Subject: Waffle iron for heart waffles, for cafés and market stalls

Hello,

We supply equipment to cafés and market stalls. Our customers want a countertop electric waffle iron that bakes one thin, round waffle of five hearts at a time, up to 100 a day. The waffle has to fit a 220 mm paper plate. We expect to sell 1,500 irons a year.

Counter space is tight. The iron may be 320 mm wide, and must stay within a 600 mm deep counter through the whole movement of its lid. One person carries it to the stall, so 20 kg is the limit. It plugs into a 230 V earthed socket (CEE 7/7) and may draw 2 kW at most, because other appliances share the line. From cold it should reach 200 °C in 15 minutes. The cook sets anything from 150 to 250 °C, and must see that the iron is on and when it is ready. If the temperature control sticks, the heat must go off and stay off until somebody resets it.

The cook works with one hand. Lifting should take no more than 40 N, and the open lid must stay open by itself. The surface that the hand holds must be at least 75 mm from the baking plates.

Staff lift waffles out with metal forks, spill batter and wipe everything with wet cloths. The baking surface has to survive that for years without being sent away for treatment. Our own workshop must be able to change heaters and controls with hand tools. EN 60335-1 applies.

We can pay up to 400 euros per iron. You build catering equipment in modest runs, so please plan tooling that pays back at this number: no progressive dies, and little hand fitting.

Kind regards,
Purchasing, catering equipment

**Design reasoning**

**What decides the design**

The hard cases are a heavy lid lifted by one hand, a lid thrown open onto its stop, a stuck thermostat, and batter running down the outside. Width, depth and mass settle the layout.

**Design decisions**

1. **The controls go under the plates.** A 198 mm waffle with an overflow channel and rim around it needs plates 250 mm square. A control box beside them would have 70 mm at the width limit. The thermostat, 38 mm wide, would then sit about 30 mm from bare hot iron. Below the plates there is room for a base 278 x 295 mm, with a 51 mm high heater housing between iron and deck. The control panel leans back 17° under the deck's front edge.

2. **The lid hinges at the back and stops at 100°.** A lid that folded flat would sweep about 696 mm from front to back. Stopped at 100°, it sweeps 500 mm. An iron that turns over would need a frame, two bearings and leads to two moving plates. Heating both plates avoids that cost.

3. **The plates are grey iron with hollow backs.** Aluminium would be lighter, but would need a coating that forks wear through. Iron is seasoned with baked-on food oil, which the user can renew. Solid slabs as deep as the upper plate would weigh 25 x 25 x 2.25 cm x 7.2 g/cm³ = 10.1 kg each, past the 20 kg limit for the pair alone. So each plate is hollow behind, with a floor of 5 mm (upper) or 6.5 mm (lower) under the hearts and a 5 mm skirt.

4. **Each plate has its own 800 W heater, clamped in.** Together they draw 1600 W, or 7 A. With 6 kg allowed per plate, warming takes 12 kg x 460 J/kg K x 180 K / 1600 W = 620 s, before losses. A cast-in heater would scrap the plate when it failed. Ours is an 8 mm sheathed tube in a milled channel 7.7 mm deep. It stands 0.3 mm proud, so the clamp plate presses it into the iron. Behind it lie 15 mm of mineral wool.

5. **The rim sets the thickness and lets steam out.** Each half is 6.5 mm deep, for a 13 mm waffle. The lower rim enters a groove in the upper plate. The hinge pins stand 0.8 mm high, so the shut lid rests on the rim's front and leaves about 0.7 mm open at the back.

6. **The lid has a brake and no counterbalance.** It weighs about 6.5 kg, with its centre of mass about 145 mm from the pins. The grip is 330 mm from them, so the weight asks 6.5 x 9.81 x 145 / 330 = 28 N. That is below 40 N without a counterbalance spring at the hot hinge. On each pin three disc springs press a graphite-bronze washer with about 950 N. Two washers at a friction of 0.2 give 2 x 950 x 0.2 x 6.3 mm = 2.4 N m, which adds 7 N at the grip.

7. **Weight holds the lid open.** Heels on the upper plate's arms meet shoulders on the lower casting about 18° past the balance point. The brake tries to turn the pins, and the hinge is too hot for common thread lock, so an M4 set screw locks each one. With the feet under the base alone, about 21 N backward at the grip would tip the open iron. Two steel runners therefore carry the rear feet 80 mm further back, still under the open lid. With the grip 511 mm up, that adds 17.5 x 9.81 x 80 / 511 = 27 N, so tipping takes about 48 N.

8. **The handle is cranked.** Two 10 mm stainless bars run along the lid's sides and meet inside a melamine grip. Straight bars would leave the grip about 68 mm from the upper plate. A 40 mm crank makes it 94 mm.

9. **The sheet metal sheds batter.** The plates overhang the housing by 10 mm, so drips miss the joint. The louvres open downward. Housing and lid cover are wrappers of one section with welded ends, which avoids two deep-drawing tools. Their ledges are offset differently, so an end plate closes up only in its own place. At the back, a plain hexagon screw joins the lid cover to the upper clamp plate. A lobed knob there could reach about 140 °C at the highest setting, and would invite a hand.

10. **Two separate devices watch the temperature.** A capillary thermostat covers 50 to 300 °C. A 340 °C cut-out with its own bulb and a manual reset sits in series. The green lamp shows power behind the cut-out; the red one goes out at temperature.

**Making it, at 1,500 a year**

- Plates: green-sand castings without cores, with 2° draft or more. Ribs 11 mm wide join the heater's bed to the bosses and spacer lugs, so that these heavy places are fed as the iron freezes. Backs are milled, drilled and tapped.
- Deck, panel, housing, lid cover, ends and corners: 1.21 mm stainless 304, laser cut, then folded or rolled, welded and polished.
- Side walls: laser blanks formed in a press. They are the only sheet parts with enough features to earn a tool.
- Clamp plates, bulb clip and 5 mm thick runners (stainless 304) and bottom cover (galvanised steel): laser cut; the clamp plates are also folded.
- Handle arms: bent, drilled and polished bar.
- Hinge pins and ferrules: turned. The pins are hardened 420.
- Dial and switch knobs (PBT-GF30), bezel (ABS), grip and rubber feet: small moulds.
- Panel overlay: 1 mm red PET, laser cut and engraved.

**Bought**

Heaters, thermostat, cut-out, two-pole switch, lamps, terminal block, cord with plug, gland, steel conduit, die-cut wool, disc springs, friction washers, spacers, clips and fasteners.

**Order of assembly**

1. Weld the base shell. Fit the switch, then the overlay, which its shaft lets lie only one way.
2. Fit lamps, terminal block, gland, earth stud and the base's conduit fitting.
3. Weld the ends on the housing and on the lid cover. Set the housing on the deck with its grommet.
4. Fit heater, earth lug, clamp plate, spacers and wool to each plate. Screw the lower one down from inside the base.
5. Fit thermostat and cut-out. Pass their bulbs up through the grommet in the deck's 50 mm hole and clip them under the plate.
6. Join grip, ferrules and arms, and screw them to the lid cover. Fix the cover to the upper plate with four screws and, at the back, the hexagon screw.
7. Set the lid between the lower lugs. Tighten the pins to 7 N m, then their set screws to 1.5 N m.
8. Finish the wiring in the base; terminals inside the housing and the lid are wired before these close. Fit bottom cover, runners, feet and knobs, then test earth, insulation, power and thermostat.

**Check against the brief**

- Waffle on a 220 mm plate: met, 198 mm.
- Width 320 mm: met, 287 mm over the louvres.
- Depth 600 mm: met, 500 mm through the swing, or about 515 mm if casting scatter puts the stop at 103°.
- Mass 20 kg: met, about 17.5 kg.
- Power 2 kW from a CEE 7/7 socket: met, 1.6 kW through an earthed plug of that type.
- 200 °C in 15 minutes: to be tested; 10 minutes calculated before losses.
- Setting 150 to 250 °C: met by the thermostat's range; the plate's evenness is to be tested.
- Lamps for on and ready: met, green and red.
- Heat off if the control sticks: not shown yet. The manual reset keeps it off, but both bulbs sit under the lower plate. Whether the cut-out trips with the lid open, and before the upper plate overheats, is to be tested with the thermostat bridged. If it doesn't, it needs a lower setting or a second cut-out in the lid.
- Lift 40 N: **missed at worst.** It is about 35 N at a friction of 0.2, but about 44 N if the washers run dry and rough at 0.45. The brakes must come off once the lid has the damper named below; its weight alone then asks 28 N.
- Lid stays open: met, with the stop anywhere from 97° to 103°, so at least 15° past balance.
- Grip 75 mm from the plates: met, 94 mm.
- Forks, wet cloths and 100 waffles a day: to be tested. The plates have no coating to lose, and each spring stack follows 0.75 mm of wear.
- Workshop repair: met, since heaters and controls are held by screws, nuts and clips. The first earth nut leaves little room for a spanner, so the stud must move to a freer spot.
- EN 60335-1: to be tested.
- 400 euros: not costed; parts, labour and each iron's share of the tools have to be added up before release. Sand castings, the shared wrapper section, press tools for the side walls only and the missing counterbalance serve it.
- Tooling and handwork: no progressive dies are needed. Whether patterns, moulds and press tools pay back at 1,500 a year has to be worked out, and welding, polishing and wiring have to be timed.

**Weak spots, and what must change**

- Let go below about 67°, the lid falls. Greasy brakes raise that to about 76°. A damper outside the back wall, linked to the lid and free on lifting, must let it sink slowly, with no slot through which batter could reach the wiring; its size has to be worked out.
- If the lid is flung open at 1 m/s, the roots of the lower hinge lugs reach an estimated 134 MPa against 200. Try this on the first castings, and saw one through the stop shoulders, where the feed of iron is at its limit. Brittle iron needs a margin of about 4, so a rubber buffer on the damper's link must catch the lid first and keep the roots below 50 MPa.

The model that follows has neither damper nor buffer yet, and keeps the brakes. Damper, link and buffer have to be worked out together. They hold up its release, and their cost is still to be counted.

design.py (build123d, millimetres) builds the pieces and their assembly, and ends with product, the parts list, where each made piece names the folder of its shop programs. Its other words: bodies: what moves as one, the first standing still; joins: how the copies of a body hold; joints: a tree, each at 0 in the pose drawn; holds_by: the pair that keeps a setting, or hand, or load; stops: copies that meet at the end of a range; cables: drawn only; order: each copy with the way it comes from, and how far; show: about six seconds of the product at work; yearly: how many are made in a year; spec: the ratings, loads, sizes and flows of such a product. Part 1 of 2:

FILE: design.py
"""Commercial heart waffle iron, 230 V 1600 W, with its lid open."""
from functools import cache
from math import copysign, cos, degrees, radians, sin, tan

from build123d import *


SHEET = 1.21
FOLD_R, PRESS_R, GAP = 2 * SHEET, 3 * SHEET, 0.4  # outside radii from brake and press; gap at welded corners
CLEAR = {3: 3.4, 4: 4.5, 5: 5.5, 6: 6.6, 10: 10.3, 12: 12.3, 20: 20.4}  # clearance holes by thread

# Base. The middle of the plates lies over the origin.
BASE_W, BASE_D, BASE_H, BASE_R, FRONT = 278, 295, 92, 8, -138
FOOT_D, FOOT_TOP_D, FOOT_H, FOOT_WEB, FOOT_GRID = 40, 25, 21, 8, (224, 229)
FOOT_BACK, RUNNER_W, RUNNER_T = 80, 20, 5  # two runners carry the rear feet this far behind the cover's rear holes
COVER_Z = FOOT_H + RUNNER_T
BASE_Z, WALL_H, REAR, MIDDLE = COVER_Z + SHEET, BASE_H - SHEET, FRONT + BASE_D, FRONT + BASE_D / 2
DECK_Z = BASE_Z + BASE_H
FLANGE, RELIEF, CHEEK_D = 18, 2, 45
FLANGE_FROM, FLANGE_TO = BASE_R + 2 * RELIEF, BASE_D - 4
LOUVRE_L, LOUVRE_W, LOUVRE_H, LOUVRE_SLIT = 44, 10, 4.5, 1.3
LOUVRES = [(57 + 91 * column, 14 + 23 * row) for column in range(3) for row in range(3)]
COVER_W, COVER_D, COVER_GRID, PILOT_D = 272, 287, (256, 150), 7  # pilot of a DIN 929 M5 weld nut
GROMMET_D, CORD_D = 50, 10  # the phials and their clip go in through the grommet
GLAND_AT, BLOCK_AT, STUD_AT, LIMITER_AT, POLE_PITCH = (85, 28), (35, 50), (-35, 65), (-20, 24), 13  # back wall

# Control panel: x across, y up the slope.
PANEL_W, SLOPE = 204, 17
PANEL_H = WALL_H / cos(radians(SLOPE))
DIAL_AT, SWITCH_AT, GREEN_AT, RED_AT = (-5, 50), (64, 53), (-46, 27), (32, 27)
FILM, FILM_FROM, FILM_H = 1, 4, 88  # thick enough to engrave
FILM_KEY_D = 12  # under the switch's knob: room to slip the film over the shaft while its top passes under the deck
TICK_W, TICK_DEPTH, TICK_FROM, TICK_TO, TICK_GROW, TICKS = 1.2, 0.3, 25, 28, 0.2, 33
INDEX_AT, INDEX_R = (DIAL_AT[0], DIAL_AT[1] + 34), 3
SHAFT_D, SHAFT_FLAT, SHAFT_L, FIXING = 6, 4.6, 17, 28  # appliance controls: flatted 6 mm shaft, two M4 at 28
KNOB_LIFT, KNOB_WALL, KNOB_BAR, DIAL_D, BEZEL_D, BEZEL_H, DIAL_SET = 3, 2, 13, 39, 47, 4, 15
HUB_D, HUB_DEPTH, LINER_T, LINER_L, BEZEL_PLAY = 9.8, SHAFT_L - KNOB_LIFT, 0.4, 7, 0.2

# Plates: baking face up, z = 0 at the crest of the hearts' bead, hinge toward +y.
PLATE, LOWER_R, UPPER_R, PLATE_T, EDGE_R, DRAFT = 250, 16, 23, 5, 2, 2
LOWER_Z, UPPER_Z, LAND_Z, FLOOR_Z, SKIRT_Z = -8, -4, -2, -6.5, -26.5
LAND_R, GROOVE_R, RING_R = 107, 116, 120
HEARTS, LOBE_AT, LOBE_R, BEAD_W, STUD_PITCH, STUD_H = 5, 76, 24, 2.4, 10.7, 4.2
SKIRT, SKIRT_WALL = 219, 5
HINGE_Y, KNUCKLE_R, LUG_W, EYE_W, PAD_W, INNER_X, OPEN = 138, 8.5, 13, 11, 19, 55.5, 100
VENT = 0.8  # the pins stand this much high, so the shut lid rests on the rim's front and steam leaves behind
HINGE_Z, SWING = VENT - UPPER_Z, OPEN + degrees(VENT / (HINGE_Y + GROOVE_R))
SIDE_PLAY, EYE_D, HEEL, ARM_BACK, GATE_W = 0.3, 8.2, 28, 9.5, 60
OUTER_X = INNER_X + (LUG_W + EYE_W) / 2 + SIDE_PLAY
BRAKE_D, BRAKE_T, DISCS = 16, 1, 3  # each outer knuckle ends in a friction washer and disc springs in series
PIN_HEAD_D, PIN_HEAD_H, PIN_KEY, PIN_THREAD, PIN_TIP = 11, 4.5, 5, 6, 1
PIN_D, PIN_NECK_D, PIN_NECK_L, PIN_SOCKET = EYE_D - 0.2, 4.7, 2, 2.5
PIN_PLAIN = (DISCS + 1) * BRAKE_T + EYE_W + SIDE_PLAY
PIN_L = PIN_PLAIN + LUG_W + PIN_TIP
PIN_LOCK_D, PIN_LOCK_L = 4, 6  # an M4 set screw in the back of each arm locks the pin against the brake's drag

# Heater stack behind each plate
HEATER_D, RUN_X, RUN_Y, RUN_R, END_X, END_Y, END_R = 8, 28, 84, 22, 76, 70, 12
BED_W, CHANNEL_W, CHANNEL_Z, BOSS_D = 15.5, HEATER_D + 0.1, FLOOR_Z - PLATE_T, 12
SQUEEZE = 0.3  # sheath and phials stand this much proud of the milled seat, so the screws' whole pull presses them into their channels
CLAMP_Z = CHANNEL_Z - HEATER_D
SEAT_Z, LANE_X = CLAMP_Z + SQUEEZE, (RUN_X + END_X) / 2
CLAMP_W, CLAMP_D, CLAMP_LIP, TONGUE_W, TONGUE_H, TONGUE_HOLE = 168, 190, 12, 20, 28, 7
WOOL_W, WOOL_D, WOOL_T, SPACER_L = 202, 184, 15, 50
WOOL_Z = CLAMP_Z - SHEET - WOOL_T
BULB_D, BULB_L, BULB_X, BULB_SEAT, CLIP_W, CLIP_L = 6, 76, 8, 6.35, 24, 36
SPACERS, CLAMP_SCREWS = ([(i * x, j * y) for i in (-1, 1) for j in (-1, 1)] for x, y in ((92, 82), (LANE_X, 42)))
RIB_W, RIB_Z = 11, CLAMP_Z + 2  # the feed ribs stay as cast, clear of the clamp plate
EARTH_AT, SPACER_DEPTH, SEAT_DEPTH = (LANE_X, 0), 12, 9.2
BOSSES = [*CLAMP_SCREWS, EARTH_AT]
LOWER_SCREWS = [*BOSSES, (0, 0)]

# Heater housing and lid cover, in the frame of their plates.
PAN, PAN_H, PAN_R, LEDGE = 230, SPACER_L + SHEET, 25, 13
PAN_Z, LEDGE_L = SKIRT_Z - PAN_H, PAN - 2 * (LEDGE + GAP)
LEDGE_SHIFT = 3  # the lid's front ledge is this much wider and its rear one narrower, so that no end plate fits another's place
CORNER_L, CORNER_H, CORNER_R, CORNER_AT = 33, 7, 6, 112
TONGUE_Z, TONGUE_SCREW_L = -39, 25  # a plain hexagon head, since a knob on the hot cover would invite a hand
CONDUIT_X, CONDUIT_Z, CONDUIT_D, CONDUIT_L = 70, -42, 10, 38
LOOP_UP, LOOP_OUT = 35, 100  # crown of its free loop, 270 long from gland to gland, of which the shut lid needs 210
LID_PORT, BASE_PORT = (CONDUIT_X, CONDUIT_Z), (-CONDUIT_X, 48)  # both on the left, so the conduit bends in one plane

# Handle
BAR_D, BAR_R, ARM_Z, ARM_END, ARM_SCREWS, SINK_D = 10, 12, -53, 110, (88, -72), 9
GRIP_Y, CRANK, CRANK_ANGLE = -192, 40, 80
ARM_X = (PAN + BAR_D) / 2
GRIP_L, GRIP_D, GRIP_NECK_D, GRIP_BORE, FINGER = 148, 23.5, 18.5, 10.2, 19  # the arms meet in its bore
FERRULE_D, FERRULE_TIP_D, FERRULE_L, FERRULE_LAND, FERRULE_BORE, GRUB_AT = 19, 14, 13, 7, 10.1, 4

UP, DOWN, CORNER = (Align.CENTER, Align.CENTER, Align.MIN), (Align.CENTER, Align.CENTER, Align.MAX), (Align.MIN,) * 3
FLIP = Rot(0, 180, 0)


def turned(*outline):
    """A round body about z from (radius, z) corners."""
    with BuildPart() as body:
        with BuildSketch(Plane.XZ):
            Polygon(*outline, align=None)
        revolve(axis=Axis.Z)
    return body.part


def folded(plane, corners, width, radius=FOLD_R, thickness=SHEET):
    """Folded sheet, centred on the plane; its outside runs anticlockwise through the corners."""
    with BuildPart() as sheet:
        with BuildSketch(plane):
            with BuildLine():
                FilletPolyline(*corners, radius=radius)
                offset(amount=thickness, side=Side.LEFT)
            make_face()
        extrude(amount=width / 2, both=True)
    return sheet.part


# ---- Base

def louvre(inside=False):
    """The outside of a hood that opens downward, or the room within it."""
    ends, back = (0.9, 0.3) if inside else (0, 0)
    with BuildPart() as hood:
        with BuildSketch(Plane.XY.offset(SHEET * inside)):
            Rectangle(LOUVRE_L - ends, LOUVRE_W - back, align=(Align.CENTER, Align.MIN))
        with BuildSketch(Plane.XY.offset(SHEET * inside - LOUVRE_H)):
            Rectangle(LOUVRE_L - 12 - ends, 2 - back, align=(Align.CENTER, Align.MIN))
        loft()
    return hood.part


@cache
def make_left_wall():
    """x runs back from the front pillar, y up, z inward."""
    with BuildPart() as wall:
        add(folded(Plane.YZ.offset((FLANGE_FROM + FLANGE_TO) / 2), [(0, FLANGE), (0, 0), (WALL_H, 0), (WALL_H, FLANGE)], FLANGE_TO - FLANGE_FROM, PRESS_R))
        add(folded(Plane.XZ.offset(-WALL_H / 2), [(0, (BASE_W - PANEL_W) / 2 - SHEET), (0, 0), (BASE_R + RELIEF, 0)], WALL_H, BASE_R))
        with Locations((BASE_R, PRESS_R)):
            Box(BASE_D - SHEET - BASE_R, WALL_H - 2 * PRESS_R, SHEET, align=CORNER)
        with Locations(*LOUVRES):
            add(louvre())
            add(louvre(inside=True), mode=Mode.SUBTRACT)
            Box(LOUVRE_L, LOUVRE_SLIT, 4 * SHEET, align=(Align.CENTER, Align.MAX, Align.CENTER), mode=Mode.SUBTRACT)
        with Locations(Plane.XZ * Pos(BASE_D / 2, (BASE_W - COVER_GRID[0]) / 2)), GridLocations(COVER_GRID[1], 0, 2, 1):
            Hole(PILOT_D / 2, SHEET)
    return wall.part


def make_right_wall():
    return mirror(make_left_wall(), Plane.YZ)


def make_cheek():
    """The return of a pillar, welded on as a piece of its own"""
    with BuildPart() as cheek:
        Box(CHEEK_D, WALL_H, SHEET, align=CORNER)
    return cheek.part


def holes(*spots):
    """A sketch of round holes from (x, y, diameter)."""
    with BuildSketch() as sketch:
        for x, y, d in spots:
            with Locations((x, y)):
                Circle(d / 2)
    return sketch.sketch


SPACER_HOLES = [(*at, CLEAR[5]) for at in SPACERS]
DECK_HOLES = [*SPACER_HOLES, (0, 0, GROMMET_D)]
BLOCK_SCREWS = [(BLOCK_AT[0] + i * POLE_PITCH / 2, BLOCK_AT[1]) for i in (-1, 1)]
BACK_HOLES = [(*GLAND_AT, CLEAR[20]), (*STUD_AT, CLEAR[5]), (*LIMITER_AT, CLEAR[10]), (*BASE_PORT, CLEAR[12]), *[(*at, CLEAR[3]) for at in BLOCK_SCREWS]]
CONTROL_SCREWS = [(x, y + j * FIXING / 2) for x, y in (DIAL_AT, SWITCH_AT) for j in (-1, 1)]
PANEL_HOLES = [(*DIAL_AT, SHAFT_D + 2), (*SWITCH_AT, SHAFT_D + 2), (*GREEN_AT, CLEAR[10]), (*RED_AT, CLEAR[10])]
# The ticks that the knobs are read by: centre, angle, inner and outer radius.
MARKS = [*[(DIAL_AT, -180 * k / (TICKS - 1), TICK_FROM, TICK_TO + k * TICK_GROW) for k in range(TICKS)],
         (SWITCH_AT, 90, 20, 24), (SWITCH_AT, 0, 20, 24)]


def make_deck():
    """Top and back wall; z = 0 at the base's lower edge."""
    with BuildPart() as deck:
        add(folded(Plane.YZ, [(REAR - FLANGE, 0), (REAR, 0), (REAR, BASE_H), (FRONT, BASE_H)], BASE_W))
        fillet(deck.edges().filter_by(Axis.Z).group_by(Axis.Y)[0], BASE_R)
        with Locations((0, REAR)), GridLocations(BASE_W, 0, 2, 1):
            Box(2 * (FLANGE + GAP), 2 * FLANGE, 2 * FOLD_R, mode=Mode.SUBTRACT)
        with BuildSketch(Plane.XY.offset(WALL_H)):
            add(holes(*DECK_HOLES))
        with BuildSketch(Plane.XZ.offset(-REAR)):
            add(holes(*BACK_HOLES))
        extrude(amount=SHEET, mode=Mode.SUBTRACT)
    return deck.part


def make_control_panel():
    lean = WALL_H * tan(radians(SLOPE))
    with BuildPart() as panel:
        add(folded(Plane.YZ, [(lean + FLANGE, WALL_H), (lean, WALL_H), (0, 0), (FLANGE, 0)], PANEL_W))
        with BuildSketch(Rot(90 - SLOPE, 0, 0)):
            add(holes(*PANEL_HOLES, *[(*at, CLEAR[4]) for at in CONTROL_SCREWS]))
        extrude(amount=-2 * SHEET, mode=Mode.SUBTRACT)
    return panel.part


def overlay_outline():
    with BuildSketch() as outline:
        with Locations((0, FILM_FROM + FILM_H / 2)):
            RectangleRounded(PANEL_W - 1, FILM_H, 1.5)
        add(holes(*PANEL_HOLES, (*SWITCH_AT, FILM_KEY_D), *[(*at, 8) for at in CONTROL_SCREWS]), mode=Mode.SUBTRACT)
    return outline.sketch


def make_overlay():
    with BuildPart() as overlay:
        extrude(overlay_outline(), FILM)
        with BuildSketch(Plane.XY.offset(FILM)):
            for centre, angle, inner, outer in MARKS:
                with Locations(Pos(centre) * Rot(Z=angle) * Pos((inner + outer) / 2, 0)):
                    Rectangle(outer - inner, TICK_W)
            with Locations(INDEX_AT):
                RegularPolygon(INDEX_R, 3, rotation=-90)
        extrude(amount=-TICK_DEPTH, mode=Mode.SUBTRACT)
    return overlay.part


def make_bottom_cover():
    with BuildPart() as cover:
        with BuildSketch():
            RectangleRounded(COVER_W, COVER_D, BASE_R)
        extrude(amount=SHEET)
        with GridLocations(*FOOT_GRID, 2, 2):
            Hole(CLEAR[6] / 2)
        with GridLocations(*COVER_GRID, 2, 2):
            Hole(CLEAR[6] / 2)  # wide for M5, since the base is welded
    return cover.part


def make_runner():
    """It joins a front foot to a rear one; its third hole lies under the cover's rear hole."""
    length = FOOT_GRID[1] + FOOT_BACK
    with BuildPart() as runner:
        with BuildSketch():
            SlotOverall(length + RUNNER_W, RUNNER_W, rotation=90)
            add(holes(*[(0, y, CLEAR[6]) for y in (-length / 2, length / 2 - FOOT_BACK, length / 2)]), mode=Mode.SUBTRACT)
        extrude(amount=RUNNER_T)
    return runner.part


def make_foot():
    rim, top, seat, bore = FOOT_D / 2, FOOT_TOP_D / 2, FOOT_H - FOOT_WEB, CLEAR[6] / 2
    with BuildPart() as foot:
        with BuildSketch(Plane.XZ) as section:
            with BuildLine():
                Polyline((top, FOOT_H), (bore, FOOT_H), (bore, seat), (8, seat), (12, 0), (rim, 0), (rim, 5), (rim - 1.5, 6))  # screw recess
                RadiusArc((rim - 1.5, 6), (top, FOOT_H), 24)
            make_face()
            fillet(section.vertices().group_by(Axis.X)[-1], 1.5)
        revolve(axis=Axis.Z)
    return foot.part


# ---- Plates

@cache
def half_waffle():
    """The room for the batter: ten lobes, less the dividing ribs and the pyramid studs."""
    half = radians(180 / HEARTS)
    across, along, full = STUD_PITCH / (2 * cos(half)), STUD_PITCH / (2 * sin(half)), 0.9
    spots = [((i - j) * across, -(i + j + 1.3) * along) for i in range(9) for j in range(9)]
    lobe = Vector(0, -LOBE_AT).rotate(Axis.Z, 90 / HEARTS)
    spots = [(x, y) for x, y in spots if Vector(x, y).length < LOBE_AT - 8 or (Vector(abs(x), y) - lobe).length < LOBE_R - 1]
    with BuildPart() as waffle:
        with Locations((0, 0, FLOOR_Z)):
            Cone(LOBE_AT - 6, LOBE_AT - 4, -FLOOR_Z, align=UP)
            with PolarLocations(LOBE_AT, 2 * HEARTS):
                Cone(LOBE_R - 3, LOBE_R - BEAD_W / 2, -FLOOR_Z, rotation=(0, 0, 180), align=UP)
        with BuildSketch(Plane.XY.offset(FLOOR_Z)):
            with PolarLocations(LOBE_AT / 2, HEARTS, 90):
                Rectangle(LOBE_AT, 4)
        extrude(amount=LAND_Z - FLOOR_Z, taper=10, mode=Mode.SUBTRACT)
        with BuildSketch(Plane.XY.offset(FLOOR_Z)):
            with PolarLocations(0, HEARTS), Locations(*spots):
                Polygon((full * across, 0), (0, full * along), (-full * across, 0), (0, -full * along), align=None)
        extrude(amount=STUD_H, taper=45, mode=Mode.SUBTRACT)
    return waffle.part


HALF_RUN = [(END_X, END_Y), (END_X, -RUN_Y), (RUN_X, -RUN_Y), (RUN_X, RUN_Y)]
HEATER_RUN = [*HALF_RUN, *[(-x, y) for x, y in HALF_RUN[::-1]]]


def heater_track(width):
    """A band along the heater, with round ends."""
    with BuildSketch() as track:
        with BuildLine():
            FilletPolyline(*HEATER_RUN, radius=RUN_R)
            offset(amount=width / 2)
        make_face()
    return track.sketch


def spacer_lugs(width):
    """They run in from the skirt's sides."""
    with BuildSketch() as lugs:
        for x, y in SPACERS:
            SlotCenterPoint((copysign(SKIRT / 2, x), y), (x, y), width)
    return lugs.sketch


def feed_ribs(runs, back_z):
    """Each runs from the heater's bed to a heavy place, and feeds it while the iron freezes"""
    with BuildPart() as ribs:
        with BuildSketch(Plane.XY.offset(RIB_Z)):
            for run in runs:
                SlotArc(Edge.make_line(*run), RIB_W)
        extrude(amount=back_z - RIB_Z, taper=-5)
    return ribs.part


def plate_blank(face_z, corner_r, stock, phials=False):
    """What both castings share: flange, skirt, the hearts' bead and, behind, the heater's bed, the bosses and their ribs."""
    back_z, inside = min(face_z, FLOOR_Z) - PLATE_T, SKIRT - 2 * SKIRT_WALL
    with BuildPart() as plate:
        with BuildSketch(Plane.XY.offset(face_z - PLATE_T / 2)):
            RectangleRounded(PLATE, PLATE, corner_r)
        extrude(amount=PLATE_T / 2, both=True)
        fillet(plate.faces().filter_by(Axis.Z).edges(), EDGE_R)
        with Locations((0, PLATE / 2 - 2, face_z - PLATE_T / 2)):  # the gate, milled flush
            Box(GATE_W, 4, PLATE_T)
        with BuildSketch(Plane.XY.offset(SKIRT_Z - stock)):
            RectangleRounded(SKIRT, SKIRT, 10)
        extrude(amount=face_z - PLATE_T - SKIRT_Z + stock, taper=-DRAFT)
        fillet(plate.faces().filter_by(Axis.Z).sort_by(Axis.Z)[1].inner_wires()[0].edges(), 3)
        with BuildPart(mode=Mode.SUBTRACT) as hollow:
            with BuildSketch(Plane.XY.offset(SKIRT_Z - stock)) as mouth:
                Rectangle(inside, inside)
                add(spacer_lugs(BOSS_D), mode=Mode.SUBTRACT)
                fillet(mouth.vertices().group_by(lambda corner: abs(corner.X))[-1], 6)
            extrude(amount=back_z - SKIRT_Z + stock)
            draft(hollow.faces().filter_by(Axis.Z, reverse=True), Plane.XY.offset(SKIRT_Z - stock), DRAFT)
            fillet(hollow.edges().group_by(Axis.Z)[-1], 3)
        with BuildSketch(Pos(0, 0, back_z) * FLIP):
            add(heater_track(BED_W))
            if phials:
                RectangleRounded(CLIP_W + 5, BULB_L, 4)
        extrude(amount=back_z - SEAT_Z + stock, taper=5)
        with Locations((0, 0, back_z)), Locations(*BOSSES):
            Cone(BOSS_D / 2, BOSS_D / 2 + 1, back_z - SEAT_Z + stock, align=DOWN)
        add(feed_ribs([((copysign(RUN_X, x), y), (x, y)) for x, y in BOSSES], back_z))
        fillet(plate.faces().filter_by(Axis.Z).filter_by_position(Axis.Z, back_z - 1, back_z + 1).sort_by(SortBy.AREA)[-1].inner_wires().edges(), 2)
        add(feed_ribs([((copysign(END_X, x), copysign(END_Y, y)), (x, y)) for x, y in SPACERS], back_z))
        with PolarLocations(LOBE_AT, 2 * HEARTS):
            Cone(LOBE_R + BEAD_W, LOBE_R + BEAD_W / 2, -LAND_Z, rotation=(0, 0, 180), align=DOWN)
    return plate.part


def hinge_lug(outline, width, axis_z, parting_z, stock):
    """A knuckle on its web, drafted from the parting, with a milled thrust pad on each side."""
    with BuildPart() as lug:
        with BuildSketch(Plane.XY.offset(parting_z)), Locations((0, HINGE_Y)):
            Rectangle(width - 1, 90)
            Rectangle(width + 4, PAD_W)
        extrude(amount=25, both=True, taper=DRAFT)
        with BuildSketch(Plane.YZ), Locations((HINGE_Y, axis_z)):
            Polygon(*outline, align=None)
            Circle(KNUCKLE_R)
        extrude(amount=width if stock else width / 2, both=True, mode=Mode.INTERSECT)
    return lug.part


def tapped(d, depth):
    """A blind thread with its drill point, upward from z = 0."""
    return turned((0, 0), (d / 2, 0), (d / 2, depth), (0.42 * d, depth), (0, depth + d / 4))


def back_cuts(screws):
    """The heater's round-bottomed channel and the M5 holes"""
    with BuildPart() as cuts:
        with BuildSketch(Plane.XY.offset(CLAMP_Z)):
            add(heater_track(CHANNEL_W))
        extrude(amount=HEATER_D)
        fillet(cuts.edges().group_by(Axis.Z)[-1], HEATER_D / 2)
        for spots, z, depth in ((SPACERS, SKIRT_Z, SPACER_DEPTH), (screws, SEAT_Z, SEAT_DEPTH)):
            with Locations((0, 0, z)), Locations(*spots):
                add(tapped(5, depth))
    return cuts.part

def lower_casting(stock=0):
    rim_z, lean = -UPPER_Z, radians(OPEN - 90)
    parting_z = LOWER_Z - PLATE_T / 2
    rise = HINGE_Z - parting_z
    shoulder_y = HINGE_Y - (KNUCKLE_R + rise * sin(lean)) / cos(lean)
    with BuildPart() as plate:
        add(plate_blank(LOWER_Z, LOWER_R, stock, phials=True))
        with BuildSketch(Plane.XZ) as mound:
            Polygon((0, LOWER_Z), (RING_R + 1, LOWER_Z), (GROOVE_R - 2, rim_z), (LAND_R + 2, rim_z), (LAND_R, LAND_Z), (0, LAND_Z), align=None)
            fillet(mound.vertices().group_by(Axis.Y)[-1], 1.5)
        revolve(axis=Axis.Z)
        fillet(plate.edges(Select.LAST).sort_by(SortBy.LENGTH)[-1], EDGE_R)
        with GridLocations(2 * OUTER_X, 0, 2, 1):
            add(hinge_lug([(-8.3, 1.5), (-16, -rise), (-30, -rise), (-30, -29), (-10, -26), (9, -rise), (8.4, 1)], EYE_W, HINGE_Z, parting_z, stock))
        with BuildSketch(Plane.XY.offset(parting_z)):  # shoulders that stop the open lid
            with Locations((0, shoulder_y)), GridLocations(2 * INNER_X + 6, 0, 2, 1):
                Rectangle(2 * LUG_W, 22, align=(Align.CENTER, Align.MAX))
        extrude(amount=-12, taper=OPEN - 90)
    return plate.part


def make_lower_plate():
    with BuildPart() as plate:
        add(lower_casting())
        add(back_cuts(LOWER_SCREWS), mode=Mode.SUBTRACT)
        with BuildSketch(Plane.XZ), Locations((0, CLAMP_Z)), GridLocations(2 * BULB_X, 0, 2, 1):  # the phials' channels, open at both ends
            SlotOverall(2 * BULB_D, BULB_SEAT, rotation=90)
        extrude(amount=BULB_L / 2 + 5, both=True, mode=Mode.SUBTRACT)
        with Locations(Plane.YZ * Pos(HINGE_Y, HINGE_Z)):
            Hole(EYE_D / 2)
        add(half_waffle(), mode=Mode.SUBTRACT)
    return plate.part

def upper_casting(stock=0):
    heel = [(HEEL + 1, -PLATE_T / 2), (HEEL, KNUCKLE_R), (HEEL - 6, KNUCKLE_R), (HEEL - 9, KNUCKLE_R - 1)]  # it bears at its tip
    arm = [(-42, 2), (-42, 0), (-30, -16), (-4, -ARM_BACK), (4, -ARM_BACK), *heel, (-3.5, KNUCKLE_R - 1), (-13, 3.5), (-22, 2)]
    with BuildPart() as plate:
        add(plate_blank(UPPER_Z, UPPER_R, stock))
        add(turned((0, UPPER_Z), (RING_R + 0.5, UPPER_Z), (RING_R - 0.5, LAND_Z), (0, LAND_Z)))
        with GridLocations(2 * INNER_X, 0, 2, 1):
            add(hinge_lug(arm, LUG_W, UPPER_Z, UPPER_Z - PLATE_T / 2, stock))
        add(turned((LAND_R + 0.5, UPPER_Z), (GROOVE_R - 0.5, UPPER_Z), (GROOVE_R + 0.5, LAND_Z), (LAND_R - 0.5, LAND_Z)), mode=Mode.SUBTRACT)
    return plate.part


def make_upper_plate():
    with BuildPart() as plate:
        add(upper_casting())
        add(back_cuts(BOSSES), mode=Mode.SUBTRACT)
        with Locations(Plane.YZ * Pos(HINGE_Y, UPPER_Z)):
            Hole(PIN_THREAD / 2)
        with Locations(Pos(0, HINGE_Y, UPPER_Z - ARM_BACK) * FLIP), GridLocations(2 * INNER_X, 0, 2, 1):
            Hole(PIN_LOCK_D / 2, ARM_BACK)
        add(half_waffle(), mode=Mode.SUBTRACT)
    return plate.part


def make_hinge_pin():
    """A shoulder screw: its M6 draws the shoulder tight on the lid's arm, which fixes the springs' load. Its shank turns in the lower lug."""
    head, shank, thread, neck = PIN_HEAD_D / 2, PIN_D / 2, PIN_THREAD / 2, PIN_NECK_D / 2
    with BuildPart() as pin:
        add(turned((0, -PIN_L), (thread - PIN_TIP, -PIN_L), (thread, PIN_TIP - PIN_L), (thread, -PIN_PLAIN), (shank, -PIN_PLAIN), (shank, 0),
                   (head, 0), (head, PIN_HEAD_H - 0.5), (head - 0.5, PIN_HEAD_H), (0, PIN_HEAD_H)))
        with BuildSketch(Plane.XY.offset(-PIN_PLAIN)):
            Circle(head)
            Circle(neck, mode=Mode.SUBTRACT)
        extrude(amount=-PIN_NECK_L, mode=Mode.SUBTRACT)
        with BuildSketch(Plane.XY.offset(PIN_HEAD_H)):
            RegularPolygon(PIN_KEY / 2, 6, major_radius=False)
        extrude(amount=-PIN_SOCKET, mode=Mode.SUBTRACT)
        with Locations((0, 0, PIN_HEAD_H - PIN_SOCKET)):
            Cone(0, PIN_KEY / 2 - 0.02, 0.3 * PIN_KEY, align=DOWN, mode=Mode.SUBTRACT)
    return pin.part


def windows(screw_d):
    """Openings for the phials, the earth lead, the heater's ends and the clamp screws"""
    with BuildSketch() as openings:
        RectangleRounded(CLIP_W + 2, BULB_L + 24, 2)
        with Locations(EARTH_AT):
            SlotOverall(36, 14, rotation=90)
        with Locations((0, END_Y - END_R / 2)), GridLocations(CLAMP_W, 0, 2, 1):
            RectangleRounded(CLAMP_W - 2 * END_X + HEATER_D + 4, 2 * END_R, 4)
        add(holes(*[(*at, screw_d) for at in CLAMP_SCREWS]))
    return openings.sketch


def make_clamp_plate():
    """Stiffened by a lip at each end; in the lid, a screw through the cover's back passes through its tongue."""
    half = CLAMP_D / 2
    with BuildPart() as clamp:
        add(folded(Plane.YZ, [(half, -TONGUE_H), (half, 0), (-half, 0), (-half, -CLAMP_LIP)], CLAMP_W))
        with Locations((0, half, -CLAMP_LIP)), GridLocations(CLAMP_W + TONGUE_W, 0, 2, 1):
            Box(CLAMP_W, 2 * FOLD_R, TONGUE_H, align=DOWN, mode=Mode.SUBTRACT)
        extrude(windows(CLEAR[5]), SHEET, both=True, mode=Mode.SUBTRACT)
        with Locations(Plane.XZ * Pos(0, TONGUE_Z - CLAMP_Z)):
            Hole(TONGUE_HOLE / 2)
    return clamp.part


def make_bulb_clip():
    """One screw draws it down on both phials."""
    with BuildPart() as clip:
        with BuildSketch():
            RectangleRounded(CLIP_W, CLIP_L, 3)
        extrude(amount=-SHEET)
        Hole(CLEAR[5] / 2)
    return clip.part


# ---- Housing, lid cover and handle

LID_BACK_HOLES = [(0, TONGUE_Z, PILOT_D), (*LID_PORT, CLEAR[12])]


def wrapper(floor_holes, shift=0):
    """Front and back roll into the floor, and each has a ledge; both ends are open until the end plates are welded on."""
    half = PAN / 2
    section = [(LEDGE - half + shift, SKIRT_Z), (-half, SKIRT_Z), (-half, PAN_Z), (half, PAN_Z), (half, SKIRT_Z), (half - LEDGE + shift, SKIRT_Z)]
    with BuildPart() as pan:
        add(folded(Plane.YZ, section, PAN - 2 * SHEET, [FOLD_R, PAN_R, PAN_R, FOLD_R]))
        with BuildSketch(Plane.XY.offset(PAN_Z)):
            add(holes(*floor_holes))
        extrude(amount=SHEET, mode=Mode.SUBTRACT)
    return pan.part


def make_heater_housing():
    return wrapper(DECK_HOLES)


def make_lid_cover():
    with BuildPart() as cover:
        add(wrapper(SPACER_HOLES, LEDGE_SHIFT))
        with BuildSketch(Plane.XZ.offset(-PAN / 2)):
            add(holes(*LID_BACK_HOLES))
        extrude(amount=SHEET, mode=Mode.SUBTRACT)
    return cover.part


def end_outline(hand):
    """A pan's end plate below its ledge, with y = 0 at the top. Those of the lid (hand 1 or -1) have holes for an arm, and the ledge off centre."""
    with BuildSketch() as outline:
        Rectangle(PAN, PAN_H, align=(Align.CENTER, Align.MAX))
        fillet(outline.vertices().group_by(Axis.Y)[0], PAN_R)
        fillet(outline.vertices().group_by(Axis.Y)[-1], FOLD_R)
        with Locations((-hand * LEDGE_SHIFT, 0)):
            Rectangle(LEDGE_L, 2 * FOLD_R, mode=Mode.SUBTRACT)
            with GridLocations(LEDGE_L + SHEET, 0, 2, 1):  # bend reliefs, which the weld fills
                Rectangle(SHEET, 2 * FOLD_R + SHEET, mode=Mode.SUBTRACT)
        if hand:
            add(holes(*[(-hand * y, ARM_Z - SKIRT_Z, CLEAR[4]) for y in ARM_SCREWS]), mode=Mode.SUBTRACT)
    return outline.sketch


def pan_end(hand):
    with BuildPart() as end:
        extrude(end_outline(hand), SHEET)
        add(folded(Plane.YZ.offset(-hand * LEDGE_SHIFT), [(-LEDGE, 0), (0, 0), (0, LEDGE)], LEDGE_L))
    return end.part


def make_housing_end():
    return pan_end(0)


def make_left_lid_end():
    return pan_end(1)


def make_right_lid_end():
    return pan_end(-1)


def make_corner():
    with BuildPart() as corner:
        add(folded(Plane.XY.offset(CORNER_H / 2), [(0, CORNER_L), (0, 0), (CORNER_L, 0)], CORNER_H, CORNER_R))
    return corner.part


def arm_path(hand):
    """Along the lid's side, cranked away from the heat, then in to the middle of the grip."""
    x, knee = hand * ARM_X, GRIP_Y + CRANK / tan(radians(CRANK_ANGLE))
    with BuildLine() as path:
        FilletPolyline((x, ARM_END, 0), (x, knee, 0), (x, GRIP_Y, -CRANK), (hand, GRIP_Y, -CRANK), radius=BAR_R)
    return path.wire()


def handle_arm(hand):
    with BuildPart() as arm:
        with BuildSketch(Plane.XZ.offset(-ARM_END)), Locations((hand * ARM_X, 0)):
            Circle(BAR_D / 2)
        sweep(path=arm_path(hand))
        chamfer(arm.faces().filter_by(GeomType.PLANE).edges(), 0.5)
        with Locations(*[Pos(hand * (ARM_X + BAR_D / 2), y) * Rot(Y=90 * hand) for y in ARM_SCREWS]):
            CounterSinkHole(CLEAR[4] / 2, SINK_D / 2, counter_sink_angle=90)
    return arm.part


def make_left_arm():
    return handle_arm(1)


def make_right_arm():
    return handle_arm(-1)


def make_grip():
    end, crest, neck = GRIP_L / 2, GRIP_D / 2, GRIP_NECK_D / 2
    with BuildPart() as grip:
        with BuildSketch():
            with BuildLine():
                Spline(*[(k * FINGER / 2, crest - 2 * (k % 2)) for k in range(5)], tangents=[(1, 0)] * 5)
                TangentArc((2 * FINGER, crest), (end - 7, neck), tangent=(1, 0))
                Spline((end - 7, neck), (end - 2.5, crest + 0.3), (end, neck + 0.5), tangents=[(1, 0), (1, 0), (0.2, -1)])
                Polyline((end, neck + 0.5), (end, GRIP_BORE / 2), (0, GRIP_BORE / 2), (0, crest))
            make_face()
            mirror(about=Plane.YZ)
        revolve(axis=Axis.X)
    return grip.part


def make_ferrule():
    with BuildPart() as ferrule:
        add(turned((FERRULE_BORE / 2, 0), (FERRULE_D / 2, 0), (FERRULE_D / 2, FERRULE_LAND), (FERRULE_TIP_D / 2, FERRULE_L), (FERRULE_BORE / 2, FERRULE_L)))
        with Locations(Plane.YZ.offset(FERRULE_D / 2) * Pos(0, GRUB_AT)):
            Hole(4 / 2, FERRULE_D / 2)  # M4 for a set screw
    return ferrule.part


# ---- Knobs

def shaft_section(grow=0.0):
    with BuildSketch() as section:
        Circle(SHAFT_D / 2 + grow)
        split(bisect_by=Plane.ZX.offset(SHAFT_FLAT - SHAFT_D / 2 + grow), keep=Keep.BOTTOM)
    return section.sketch


def bar_knob(d, body_h, bar_h, nose=None):
    """A hollow round body with a cored finger bar, sloped off at the nose plane, and a hub for the spring clip that grips the shaft."""
    with BuildPart() as knob:
        Cone(d / 2, d / 2 - body_h / 50, body_h, align=UP)
        fillet(knob.edges().group_by(Axis.Z)[-1], 1.5)
        with BuildPart() as bar:
            with BuildSketch(Plane.XY.offset(body_h - KNOB_WALL)):
                RectangleRounded(KNOB_BAR, d - 3, 4)
            extrude(amount=bar_h - body_h + KNOB_WALL, taper=6)
            fillet(bar.edges().group_by(Axis.Z)[-1], 1.5)
            if nose:
                split(bisect_by=nose, keep=Keep.BOTTOM)
        with BuildSketch():
            Circle(d / 2 - KNOB_WALL - 0.3)
        extrude(amount=body_h - KNOB_WALL, taper=2, mode=Mode.SUBTRACT)
        with BuildPart(mode=Mode.SUBTRACT) as core:
            with BuildSketch(Plane.XY.offset(body_h - KNOB_WALL)):
                Rectangle(KNOB_BAR - 2 * KNOB_WALL, d - 3 - 2 * KNOB_WALL)
            extrude(amount=bar_h - body_h, taper=6)
            fillet(core.edges().group_by(Axis.Z)[1], 2)
            if nose:
                split(bisect_by=nose.offset(-KNOB_WALL), keep=Keep.BOTTOM)
        Cone(HUB_D / 2, HUB_D / 2 + 0.25, bar_h - KNOB_WALL, align=UP)
        extrude(shaft_section(LINER_T), LINER_L, mode=Mode.SUBTRACT)
        extrude(shaft_section(LINER_T - 0.15), HUB_DEPTH, taper=0.6, mode=Mode.SUBTRACT)  # it guides the shaft's end
        with Locations((0, (SHAFT_FLAT - SHAFT_D) / 2)):
            Cone(2.2, 1.8, bar_h - KNOB_WALL, align=UP, mode=Mode.SUBTRACT)
    return knob.part


def pointer(play=0.0):
    """The dial's nib, which also keys the bezel."""
    with BuildPart() as nib:
        with BuildSketch(), Locations((0, DIAL_D / 2 - 0.7)):
            RegularPolygon(3.4 + 2 * play, 3, rotation=90)
        extrude(amount=BEZEL_H, taper=1)
    return nib.part


def make_dial_knob():
    with BuildPart() as knob:
        add(bar_knob(DIAL_D, 9, 23))
        add(turned((DIAL_D / 2 - 1, 0), (BEZEL_D / 2 + 1.05, 0), (BEZEL_D / 2 + 1, KNOB_WALL), (DIAL_D / 2 - 1, KNOB_WALL)))
        with Locations((0, 0, KNOB_WALL)):
            add(pointer())
    return knob.part


def make_bezel():
    bore = DIAL_D / 2 + BEZEL_PLAY
    with BuildPart() as bezel:
        add(turned((bore + 0.1, 0), (BEZEL_D / 2, 0), (BEZEL_D / 2 - 0.05, 2), (DIAL_D / 2 + 1, BEZEL_H), (bore, BEZEL_H)))
        add(pointer(BEZEL_PLAY), mode=Mode.SUBTRACT)
    return bezel.part


def make_switch_knob():
    nose = Plane(Pos(0, 10, 15) * Rot(X=-35))
    with BuildPart() as knob:
        add(bar_knob(36, 5, 18, nose))
        with BuildSketch(nose):
            SlotOverall(8, 2.4, rotation=90)
        extrude(amount=-0.5, taper=40, mode=Mode.SUBTRACT)
    return knob.part


# ---- Bought parts

def make_tongue_screw():
    """ISO 4017 M5 x 25. It screws through the lid cover's back and pins the cover to the plate's clamp"""
    with BuildPart() as bolt:
        add(nut(0, 8, 3.5))
        Cylinder(5 / 2, TONGUE_SCREW_L, align=DOWN)
    return bolt.part


def screw(d, length, head_d, head_h):
    with BuildPart() as part:
        Cylinder(head_d / 2, head_h, align=UP)
        fillet(part.edges().group_by(Axis.Z)[-1], 0.4 * d)
        Cylinder(d / 2, length, align=DOWN)
    return part.part


def nut(d, flats, height):
    with BuildPart() as part:
        with BuildSketch():
            RegularPolygon(flats / 2, 6, major_radius=False)
        extrude(amount=height)
        if d:
            Hole(d / 2)
    return part.part


def washer(bore, d, height):
    return turned((bore / 2, 0), (d / 2, 0), (d / 2, height), (bore / 2, height))


def make_disc_spring():
    """DIN 2093 A 16, pressed from its free 1.25: about 950 N. A stack of three follows 0.75 of wear"""
    top, bore, rim = BRAKE_T / 2, EYE_D / 2, BRAKE_D / 2
    return turned((bore, top - 0.9), (rim, -top), (rim, 0.9 - top), (bore, top))


def make_arm_screw():
    """ISO 10642 M4 x 16"""
    with BuildPart() as part:
        add(turned((0, -16), (2, -16), (2, 2 - SINK_D / 2), (SINK_D / 2, 0), (0, 0)))
        add(nut(0, 2.5, 1.5), rotation=(180, 0, 0), mode=Mode.SUBTRACT)
    return part.part


def make_knob_clip():
    """A split spring liner; the bow of its flat and the barbs that bite into the hub are left out"""
    with BuildPart() as clip:
        extrude(shaft_section(LINER_T), LINER_L)
        extrude(shaft_section(), LINER_L, mode=Mode.SUBTRACT)
        Box(0.6, SHAFT_D, LINER_L, align=(Align.CENTER, Align.MIN, Align.MIN), mode=Mode.SUBTRACT)
    return clip.part


def make_insulation():
    with BuildPart() as pad:
        with BuildSketch():
            RectangleRounded(WOOL_W, WOOL_D, 6)
            add(windows(11), mode=Mode.SUBTRACT)
            add(holes(*[(*at, 9.5) for at in SPACERS]), mode=Mode.SUBTRACT)
        extrude(amount=WOOL_T)
        with BuildSketch(Plane.XY.offset(SKIRT_Z - WOOL_Z)):  # the dents that the lugs press into the flat mat
            add(spacer_lugs(BOSS_D + 4))
        extrude(amount=WOOL_T, mode=Mode.SUBTRACT)
    return pad.part


def make_pad_clip():
    with BuildPart() as clip:
        Cylinder(9, 0.4, align=UP)
        add(nut(0, 8, 1), mode=Mode.SUBTRACT)
    return clip.part


def make_weld_nut():
    with BuildPart() as part:
        add(nut(0, 10, 4))
        Cylinder(PILOT_D / 2 - 0.05, 0.7, align=DOWN)
        Hole(5 / 2)
    return part.part


def tab():
    """A 6.3 x 0.8 push-on terminal, downward."""
    with BuildPart() as part:
        Box(0.8, 6.3, TAB_L, align=DOWN)
    return part.part


# Roots of the terminal tabs
TAB_L = 8
HEATER_TABS = [(i * END_X, END_Y, -41) for i in (1, -1)]
THERMOSTAT_TABS = [(i * 10, 10, -32) for i in (1, -1)]
SWITCH_TABS = [(i * 8, j * 10, -34) for j in (1, -1) for i in (-1, 1)]  # live in, neutral in, live out, neutral out
LIMITER_TABS = [(i * 10, 6, -30) for i in (-1, 1)]
LAMP_TABS = [(i * 2.5, 0, -22) for i in (-1, 1)]


def make_heater():
    path = [(END_X, END_Y, -36), *[(x, y, CHANNEL_Z - HEATER_D / 2) for x, y in HEATER_RUN], (-END_X, END_Y, -36)]
    with BuildPart() as heater:
        with BuildLine():
            FilletPolyline(*path, radius=[END_R, *[RUN_R] * 6, END_R])
        with BuildSketch(Plane(path[0])):
            Circle(HEATER_D / 2)
        sweep()
        with Locations(*HEATER_TABS):
            Cylinder(3.5, 5, align=UP)
            add(tab())
    return heater.part


def control(width, height, tabs):
    """The case of the thermostat or the switch, behind the panel"""
    with BuildPart() as case:
        Box(width, height, -tabs[0][2], align=DOWN)
        fillet(case.edges().filter_by(Axis.Z), 3)
        Hole(SHAFT_D / 2 + 0.05, 12)
        with GridLocations(0, FIXING, 1, 2):
            Hole(4 / 2, 7)  # M4
        with Locations(*tabs):
            add(tab())
    return case.part


def make_spindle():
    with BuildPart() as spindle:
        with Locations((0, 0, SHAFT_L)):
            Cylinder(SHAFT_D / 2, SHAFT_L + SHEET + 12, align=DOWN)
        with Locations((0, SHAFT_FLAT)):
            Box(SHAFT_D, SHAFT_D, SHAFT_L, align=UP, mode=Mode.SUBTRACT)
    return spindle.part


def make_limiter():
    """Its bush passes through the back wall, with the insulated reset button sunk in its mouth."""
    with BuildPart() as limiter:
        Box(38, 30, -LIMITER_TABS[0][2], align=DOWN)
        fillet(limiter.edges().filter_by(Axis.Z), 3)
        add(turned((0, 0), (5, 0), (5, 10), (3, 10), (3, 6), (2.5, 6), (2.5, 9.5), (0, 9.5)))
        with Locations(*LIMITER_TABS):
            add(tab())
    return limiter.part


def make_lamp():
    with BuildPart() as lamp:
        Cylinder(4.5, 5, align=UP)
        fillet(lamp.edges().group_by(Axis.Z)[-1], 2.5)
        Cylinder(6, 2, align=UP)
        Cylinder(5, 22, align=DOWN)
        with Locations(*LAMP_TABS):
            add(tab())
    return lamp.part


def make_terminal_block():
    with BuildPart() as block:
        Box(3 * POLE_PITCH, 20, 16, align=UP)
        with GridLocations(POLE_PITCH, 0, 2, 1):
            Hole(CLEAR[3] / 2)
        with Locations((0, 0, 8)), GridLocations(POLE_PITCH, 20, 3, 2):
            Cylinder(2, 4, rotation=(90, 0, 0), mode=Mode.SUBTRACT)
    return block.part


def make_ring_lug():
    with BuildPart() as lug:
        add(washer(5.3, 9, 0.8))
        with Locations((0, 7)):
            Box(4, 7, 0.8, align=UP)
        with Locations((0, 12)):
            Box(4, 6, 3, align=UP)
    return lug.part


def make_spacer():
    with BuildPart() as spacer:
        add(nut(0, 8, SPACER_L))
        Cylinder(5 / 2, 8, align=DOWN)
        with Locations((0, 0, SPACER_L)):
            Hole(5 / 2, 10)
    return spacer.part


def make_conduit_end():
    """An M12 fitting; the first turns of the wound conduit are drawn stiff with it"""
    with BuildPart() as end:
        ribs = [(CONDUIT_D / 2 + 0.5 * (-1) ** z, z) for z in range(3, CONDUIT_L + 1)]
        add(turned((0, -7), (6, -7), (6, 3), *ribs, (0, CONDUIT_L)))
        add(nut(0, 15, 3))
        Hole(3.75)
    return end.part


def make_gland():  # M20 x 1.5
    with BuildPart() as gland:
        add(turned((0, -9), (10, -9), (10, 6), (11.5, 6), (11.5, 20), (8, 26), (0, 26)))
        add(nut(0, 24, 4))
        Hole(CORD_D / 2)
    return gland.part


def make_grommet():
    r, top = GROMMET_D / 2, 2 * SHEET
    return turned((r - 2, -2), (r + 2, -2), (r + 2, 0), (r, 0), (r, top), (r + 2, top), (r + 2, top + 2), (r - 2, top + 2))


def make_plug():
    """CEE 7/7: pins of 4.8 at 19"""
    with BuildPart() as plug:
        add(turned((0, 0), (6, 0), (8, 18), (18, 30), (18, 50), (0, 50)))
        with Locations((0, 0, 50)), GridLocations(0, 19, 1, 2):
            Cylinder(2.4, 19, align=UP)
    return plug.part


# ---- Places

LOW = Pos(0, 0, DECK_Z - PAN_Z)
HINGE = LOW * Pos(0, HINGE_Y, HINGE_Z)
LID = HINGE * Rot(-OPEN, 0, 0) * FLIP * Pos(0, -HINGE_Y, -UPPER_Z)
HALVES = (LOW, LID)
PANEL = Pos(0, FRONT, BASE_Z) * Rot(90 - SLOPE, 0, 0)
BACK = Pos(0, REAR - SHEET, BASE_Z) * Rot(90, 0, 0)  # inside of the back wall
PAN_BACK = Pos(0, PAN / 2 - SHEET, 0) * Rot(90, 0, 0)

OUTSIDE = Pos(0, 0, -SHEET) * FLIP  # from the inside of a wall to its outside
THERMOSTAT, SWITCH = (PANEL * Pos(*at, -SHEET) for at in (DIAL_AT, SWITCH_AT))
GREEN, RED = (PANEL * Pos(*at, FILM) for at in (GREEN_AT, RED_AT))
DIAL = PANEL * Pos(DIAL_AT) * Rot(Z=-DIAL_SET)
KNOBS = [DIAL * Pos(0, 0, KNOB_LIFT), PANEL * Pos(*SWITCH_AT, KNOB_LIFT)]
LIMITER, BLOCK, GLAND = BACK * Pos(LIMITER_AT) * FLIP, BACK * Pos(BLOCK_AT), BACK * Pos(GLAND_AT)
BULBS = [LOW * Pos(i * BULB_X, 0, CLAMP_Z + BULB_D / 2) * Rot(90, 0, 0) for i in (1, -1)]
CONDUITS = [BACK * Pos(BASE_PORT), LID * PAN_BACK * Pos(LID_PORT)]
TONGUE_SEAT = LID * PAN_BACK * Pos(0, TONGUE_Z)

ENDS = [Rot(Z=turn) * Pos(0, PAN / 2, SKIRT_Z) * Rot(90, 0, 0) for turn in (-90, 90)]
GRIP = LID * Pos(0, GRIP_Y, ARM_Z - CRANK)
FERRULES = [GRIP * Rot(Z=turn) * Rot(Y=90) * Pos(0, 0, GRIP_L / 2) for turn in (0, 180)]
FEET = [Pos(0, MIDDLE + FOOT_BACK / 2) * at for at in GridLocations(FOOT_GRID[0], FOOT_GRID[1] + FOOT_BACK, 2, 2)]  # front, rear, front, rear
RUNNERS = [Pos(0, MIDDLE + FOOT_BACK / 2, FOOT_H) * at for at in GridLocations(FOOT_GRID[0], 0, 2, 1)]
RUNNER_SEATS = [at * Pos(0, (FOOT_GRID[1] - FOOT_BACK) / 2, 0) for at in RUNNERS]
LOCK_T, LUG_T = 0.6, 0.8
NUT_H, ARM_LOCK_T = 4.7, 0.5
STUD = BACK * Pos(STUD_AT)  # one nut fixes the earth stud, and a second clamps the lugs; each has a toothed washer
STUD_STACK = [STUD * Pos(0, 0, LOCK_T + NUT_H + k * LUG_T) * Rot(Z=-90 * k - 90) for k in range(4)]
EARTHS = [*[half * Pos(*EARTH_AT, SEAT_Z) * FLIP for half in HALVES], STUD, STUD_STACK[3]]
LUGS = [*[at * Pos(0, 0, LOCK_T) for at in EARTHS[:2]], *STUD_STACK[:3]]
PINS = [HINGE * Rot(Y=turn) * Pos(0, 0, INNER_X + LUG_W / 2 + PIN_PLAIN) for turn in (-90, 90)]
PIN_LOCKS = [LID * Pos(x, HINGE_Y, UPPER_Z - PIN_THREAD / 2 - PIN_LOCK_L) * FLIP for x in (INNER_X, -INNER_X)]
COVER_SEATS = [Pos(0, MIDDLE, COVER_Z) * at * FLIP for at in GridLocations(*COVER_GRID, 2, 2)]
SPACER_SEATS = [half * Pos(*at, z) * FLIP for half, z in ((LOW, PAN_Z - SHEET), (LID, PAN_Z)) for at in SPACERS]
ARM_SEATS = [LID * Pos(i * (PAN / 2 - SHEET), y, ARM_Z) * Rot(Y=-90 * i) for i in (1, -1) for y in ARM_SCREWS]
PLUG = Pos(35, REAR + 85, 18) * Rot(0, -90, 0)

if __name__ == "__main__":
    heater, clamp, pad, spacer, lamp, spindle = make_heater(), make_clamp_plate(), make_insulation(), make_spacer(), make_lamp(), make_spindle()
    cheek, corner, foot, pin, ferrule, lug = make_cheek(), make_corner(), make_foot(), make_hinge_pin(), make_ferrule(), make_ring_lug()
    m5x8, m5x10, lock = screw(5, 8, 9.5, 2.75), screw(5, 10, 9.5, 2.75), washer(5.3, 10, LOCK_T)
    assembly = Compound(children=[
        Pos(0, 0, BASE_Z) * make_deck(),  # Deck-1
        Pos(-BASE_W / 2, FRONT, BASE_Z) * Rot(90, 90, 0) * make_left_wall(),  # Left wall-1
        Pos(BASE_W / 2, FRONT, BASE_Z) * Rot(90, -90, 0) * make_right_wall(),  # Right wall-1
        *[Pos(x, FRONT, BASE_Z) * Rot(90, 90, 0) * cheek for x in (-PANEL_W / 2 - SHEET, PANEL_W / 2)],  # Cheek
        Pos(0, FRONT, BASE_Z) * make_control_panel(),  # Control panel-1
        PANEL * make_overlay(),  # Overlay-1
        Pos(0, MIDDLE, COVER_Z) * make_bottom_cover(),  # Bottom cover-1
        *[at * make_runner() for at in RUNNERS],  # Runner
        *[at * FLIP * screw(6, 16, 10.5, 3.3) for at in RUNNER_SEATS],  # Runner screw
        *[at * Pos(0, 0, RUNNER_T + SHEET) * nut(6, 10, 7) for at in RUNNER_SEATS],  # Runner nut
        *[at * Pos(0, 0, -SHEET) * OUTSIDE * make_weld_nut() for at in COVER_SEATS],  # Weld nut
        *[at * lock for at in COVER_SEATS],  # Cover washer
        *[at * Pos(0, 0, LOCK_T) * m5x8 for at in COVER_SEATS],  # Cover screw
        *[at * foot for at in FEET],  # Foot
        *[at * Pos(0, 0, FOOT_H - FOOT_WEB - 1.6) * washer(6.4, 12, 1.6) for at in FEET],  # Foot washer
        *[at * Pos(0, 0, FOOT_H - FOOT_WEB - 1.6) * FLIP * screw(6, 25, 10.5, 3.3) for at in FEET],  # Foot screw
        *[at * Pos(0, 0, z) * nut(6, 10, 7) for at, z in zip(FEET, 2 * (BASE_Z, COVER_Z))],  # Foot nut
        THERMOSTAT * control(38, 44, THERMOSTAT_TABS),  # Thermostat-1
        DIAL * spindle,  # Thermostat spindle-1
        KNOBS[0] * make_dial_knob(),  # Dial knob-1
        KNOBS[0] * Pos(0, 0, KNOB_WALL) * make_bezel(),  # Bezel-1
        SWITCH * control(32, 40, SWITCH_TABS),  # Switch-1
        PANEL * Pos(SWITCH_AT) * spindle,  # Switch spindle-1
        KNOBS[1] * make_switch_knob(),  # Switch knob-1
        *[at * make_knob_clip() for at in KNOBS],  # Knob clip
        *[PANEL * Pos(at) * screw(4, 6, 7.6, 2.2) for at in CONTROL_SCREWS],  # Control screw
        GREEN * lamp,  # Green lamp-1
        RED * lamp,  # Red lamp-1
        LIMITER * make_limiter(),  # Limiter-1
        *[wall * Pos(at) * OUTSIDE * nut(10, 16, 5) for wall, at in ((PANEL, GREEN_AT), (PANEL, RED_AT), (BACK, LIMITER_AT))],  # Panel nut
        BLOCK * make_terminal_block(),  # Terminal block-1
        *[BACK * Pos(at) * OUTSIDE * screw(3, 20, 5.6, 2.4) for at in BLOCK_SCREWS],  # Block screw
        *[BACK * Pos(*at, 16) * nut(3, 5.5, 2.4) for at in BLOCK_SCREWS],  # Block nut
        GLAND * OUTSIDE * make_gland(),  # Gland-1
        GLAND * nut(20, 24, 5),  # Gland nut-1
        PLUG * make_plug(),  # Plug-1
        *[at * OUTSIDE * make_conduit_end() for at in CONDUITS],  # Conduit end
        *[at * nut(12, 15, 3) for at in CONDUITS],  # Conduit nut
        *[at * lock for at in EARTHS],  # Toothed washer
        *[at * lug for at in LUGS],  # Earth lug
        *[at * Pos(0, 0, LUG_T) * m5x8 for at in LUGS[:2]],  # Earth screw
        STUD * OUTSIDE * screw(5, 16, 9.5, 2.75),  # Earth stud-1
        *[at * Pos(0, 0, LOCK_T) * nut(5, 8, NUT_H) for at in EARTHS[2:]],  # Earth nut
        LOW * make_heater_housing(),  # Heater housing-1
        *[LOW * at * make_housing_end() for at in ENDS],  # Housing end
        *[LOW * Rot(Z=90 * k) * Pos(-CORNER_AT, -CORNER_AT, SKIRT_Z) * corner for k in range(4)],  # Corner
        Pos(0, 0, DECK_Z - SHEET) * make_grommet(),  # Grommet-1
        LOW * make_lower_plate(),  # Lower plate-1
        LID * make_upper_plate(),  # Upper plate-1
        *[at * pin for at in PINS],  # Hinge pin
        *[at * Pos(0, 0, -(k + 0.5) * BRAKE_T) * Rot(X=180 * k) * make_disc_spring() for at in PINS for k in range(DISCS)],  # Disc spring
        *[at * Pos(0, 0, -(DISCS + 1) * BRAKE_T) * washer(EYE_D, BRAKE_D, BRAKE_T) for at in PINS],  # Friction washer
        *[at * Cylinder(PIN_LOCK_D / 2, PIN_LOCK_L, align=DOWN) for at in PIN_LOCKS],  # Pin lock screw
        *[half * heater for half in HALVES],  # Heater
        *[half * Pos(0, 0, CLAMP_Z) * clamp for half in HALVES],  # Clamp plate
        *[half * Pos(*at, CLAMP_Z - SHEET) * FLIP * m5x8 for half in HALVES for at in CLAMP_SCREWS],  # Clamp screw
        *[half * Pos(*at, SKIRT_Z) * FLIP * spacer for half in HALVES for at in SPACERS],  # Spacer
        *[half * Pos(0, 0, WOOL_Z) * pad for half in HALVES],  # Insulation
        *[half * Pos(*at, WOOL_Z) * FLIP * make_pad_clip() for half in HALVES for at in SPACERS],  # Pad clip
        *[at * lock for at in SPACER_SEATS],  # Spacer washer
        *[at * Pos(0, 0, LOCK_T) * m5x10 for at in SPACER_SEATS],  # Spacer screw
        BULBS[0] * Cylinder(BULB_D / 2, BULB_L),  # Thermostat probe-1
        BULBS[1] * Cylinder(BULB_D / 2, BULB_L),  # Limiter probe-1
        LOW * Pos(0, 0, CLAMP_Z) * make_bulb_clip(),  # Bulb clip-1
        LOW * Pos(0, 0, CLAMP_Z - SHEET) * FLIP * m5x8,  # Seat screw-1
        LID * make_lid_cover(),  # Lid cover-1
        LID * ENDS[0] * make_left_lid_end(),  # Left lid end-1
        LID * ENDS[1] * make_right_lid_end(),  # Right lid end-1
        TONGUE_SEAT * make_weld_nut(),  # Weld nut-5
        TONGUE_SEAT * OUTSIDE * lock,  # Cover washer-5
        TONGUE_SEAT * OUTSIDE * Pos(0, 0, LOCK_T) * make_tongue_screw(),  # Tongue screw-1
        LID * Pos(0, 0, ARM_Z) * make_left_arm(),  # Left arm-1
        LID * Pos(0, 0, ARM_Z) * make_right_arm(),  # Right arm-1
        *[at * OUTSIDE * Pos(0, 0, BAR_D) * make_arm_screw() for at in ARM_SEATS],  # Arm screw
        *[at * washer(4.3, 8, ARM_LOCK_T) for at in ARM_SEATS],  # Arm washer
        *[at * Pos(0, 0, ARM_LOCK_T) * nut(4, 7, 3.2) for at in ARM_SEATS],  # Arm nut
        GRIP * make_grip(),  # Grip-1
        *[at * ferrule for at in FERRULES],  # Ferrule
        *[at * Pos(BAR_D / 2 + 4, 0, GRUB_AT) * Rot(Y=90) * Cylinder(2, 4, align=DOWN) for at in FERRULES],  # Set screw
    ])
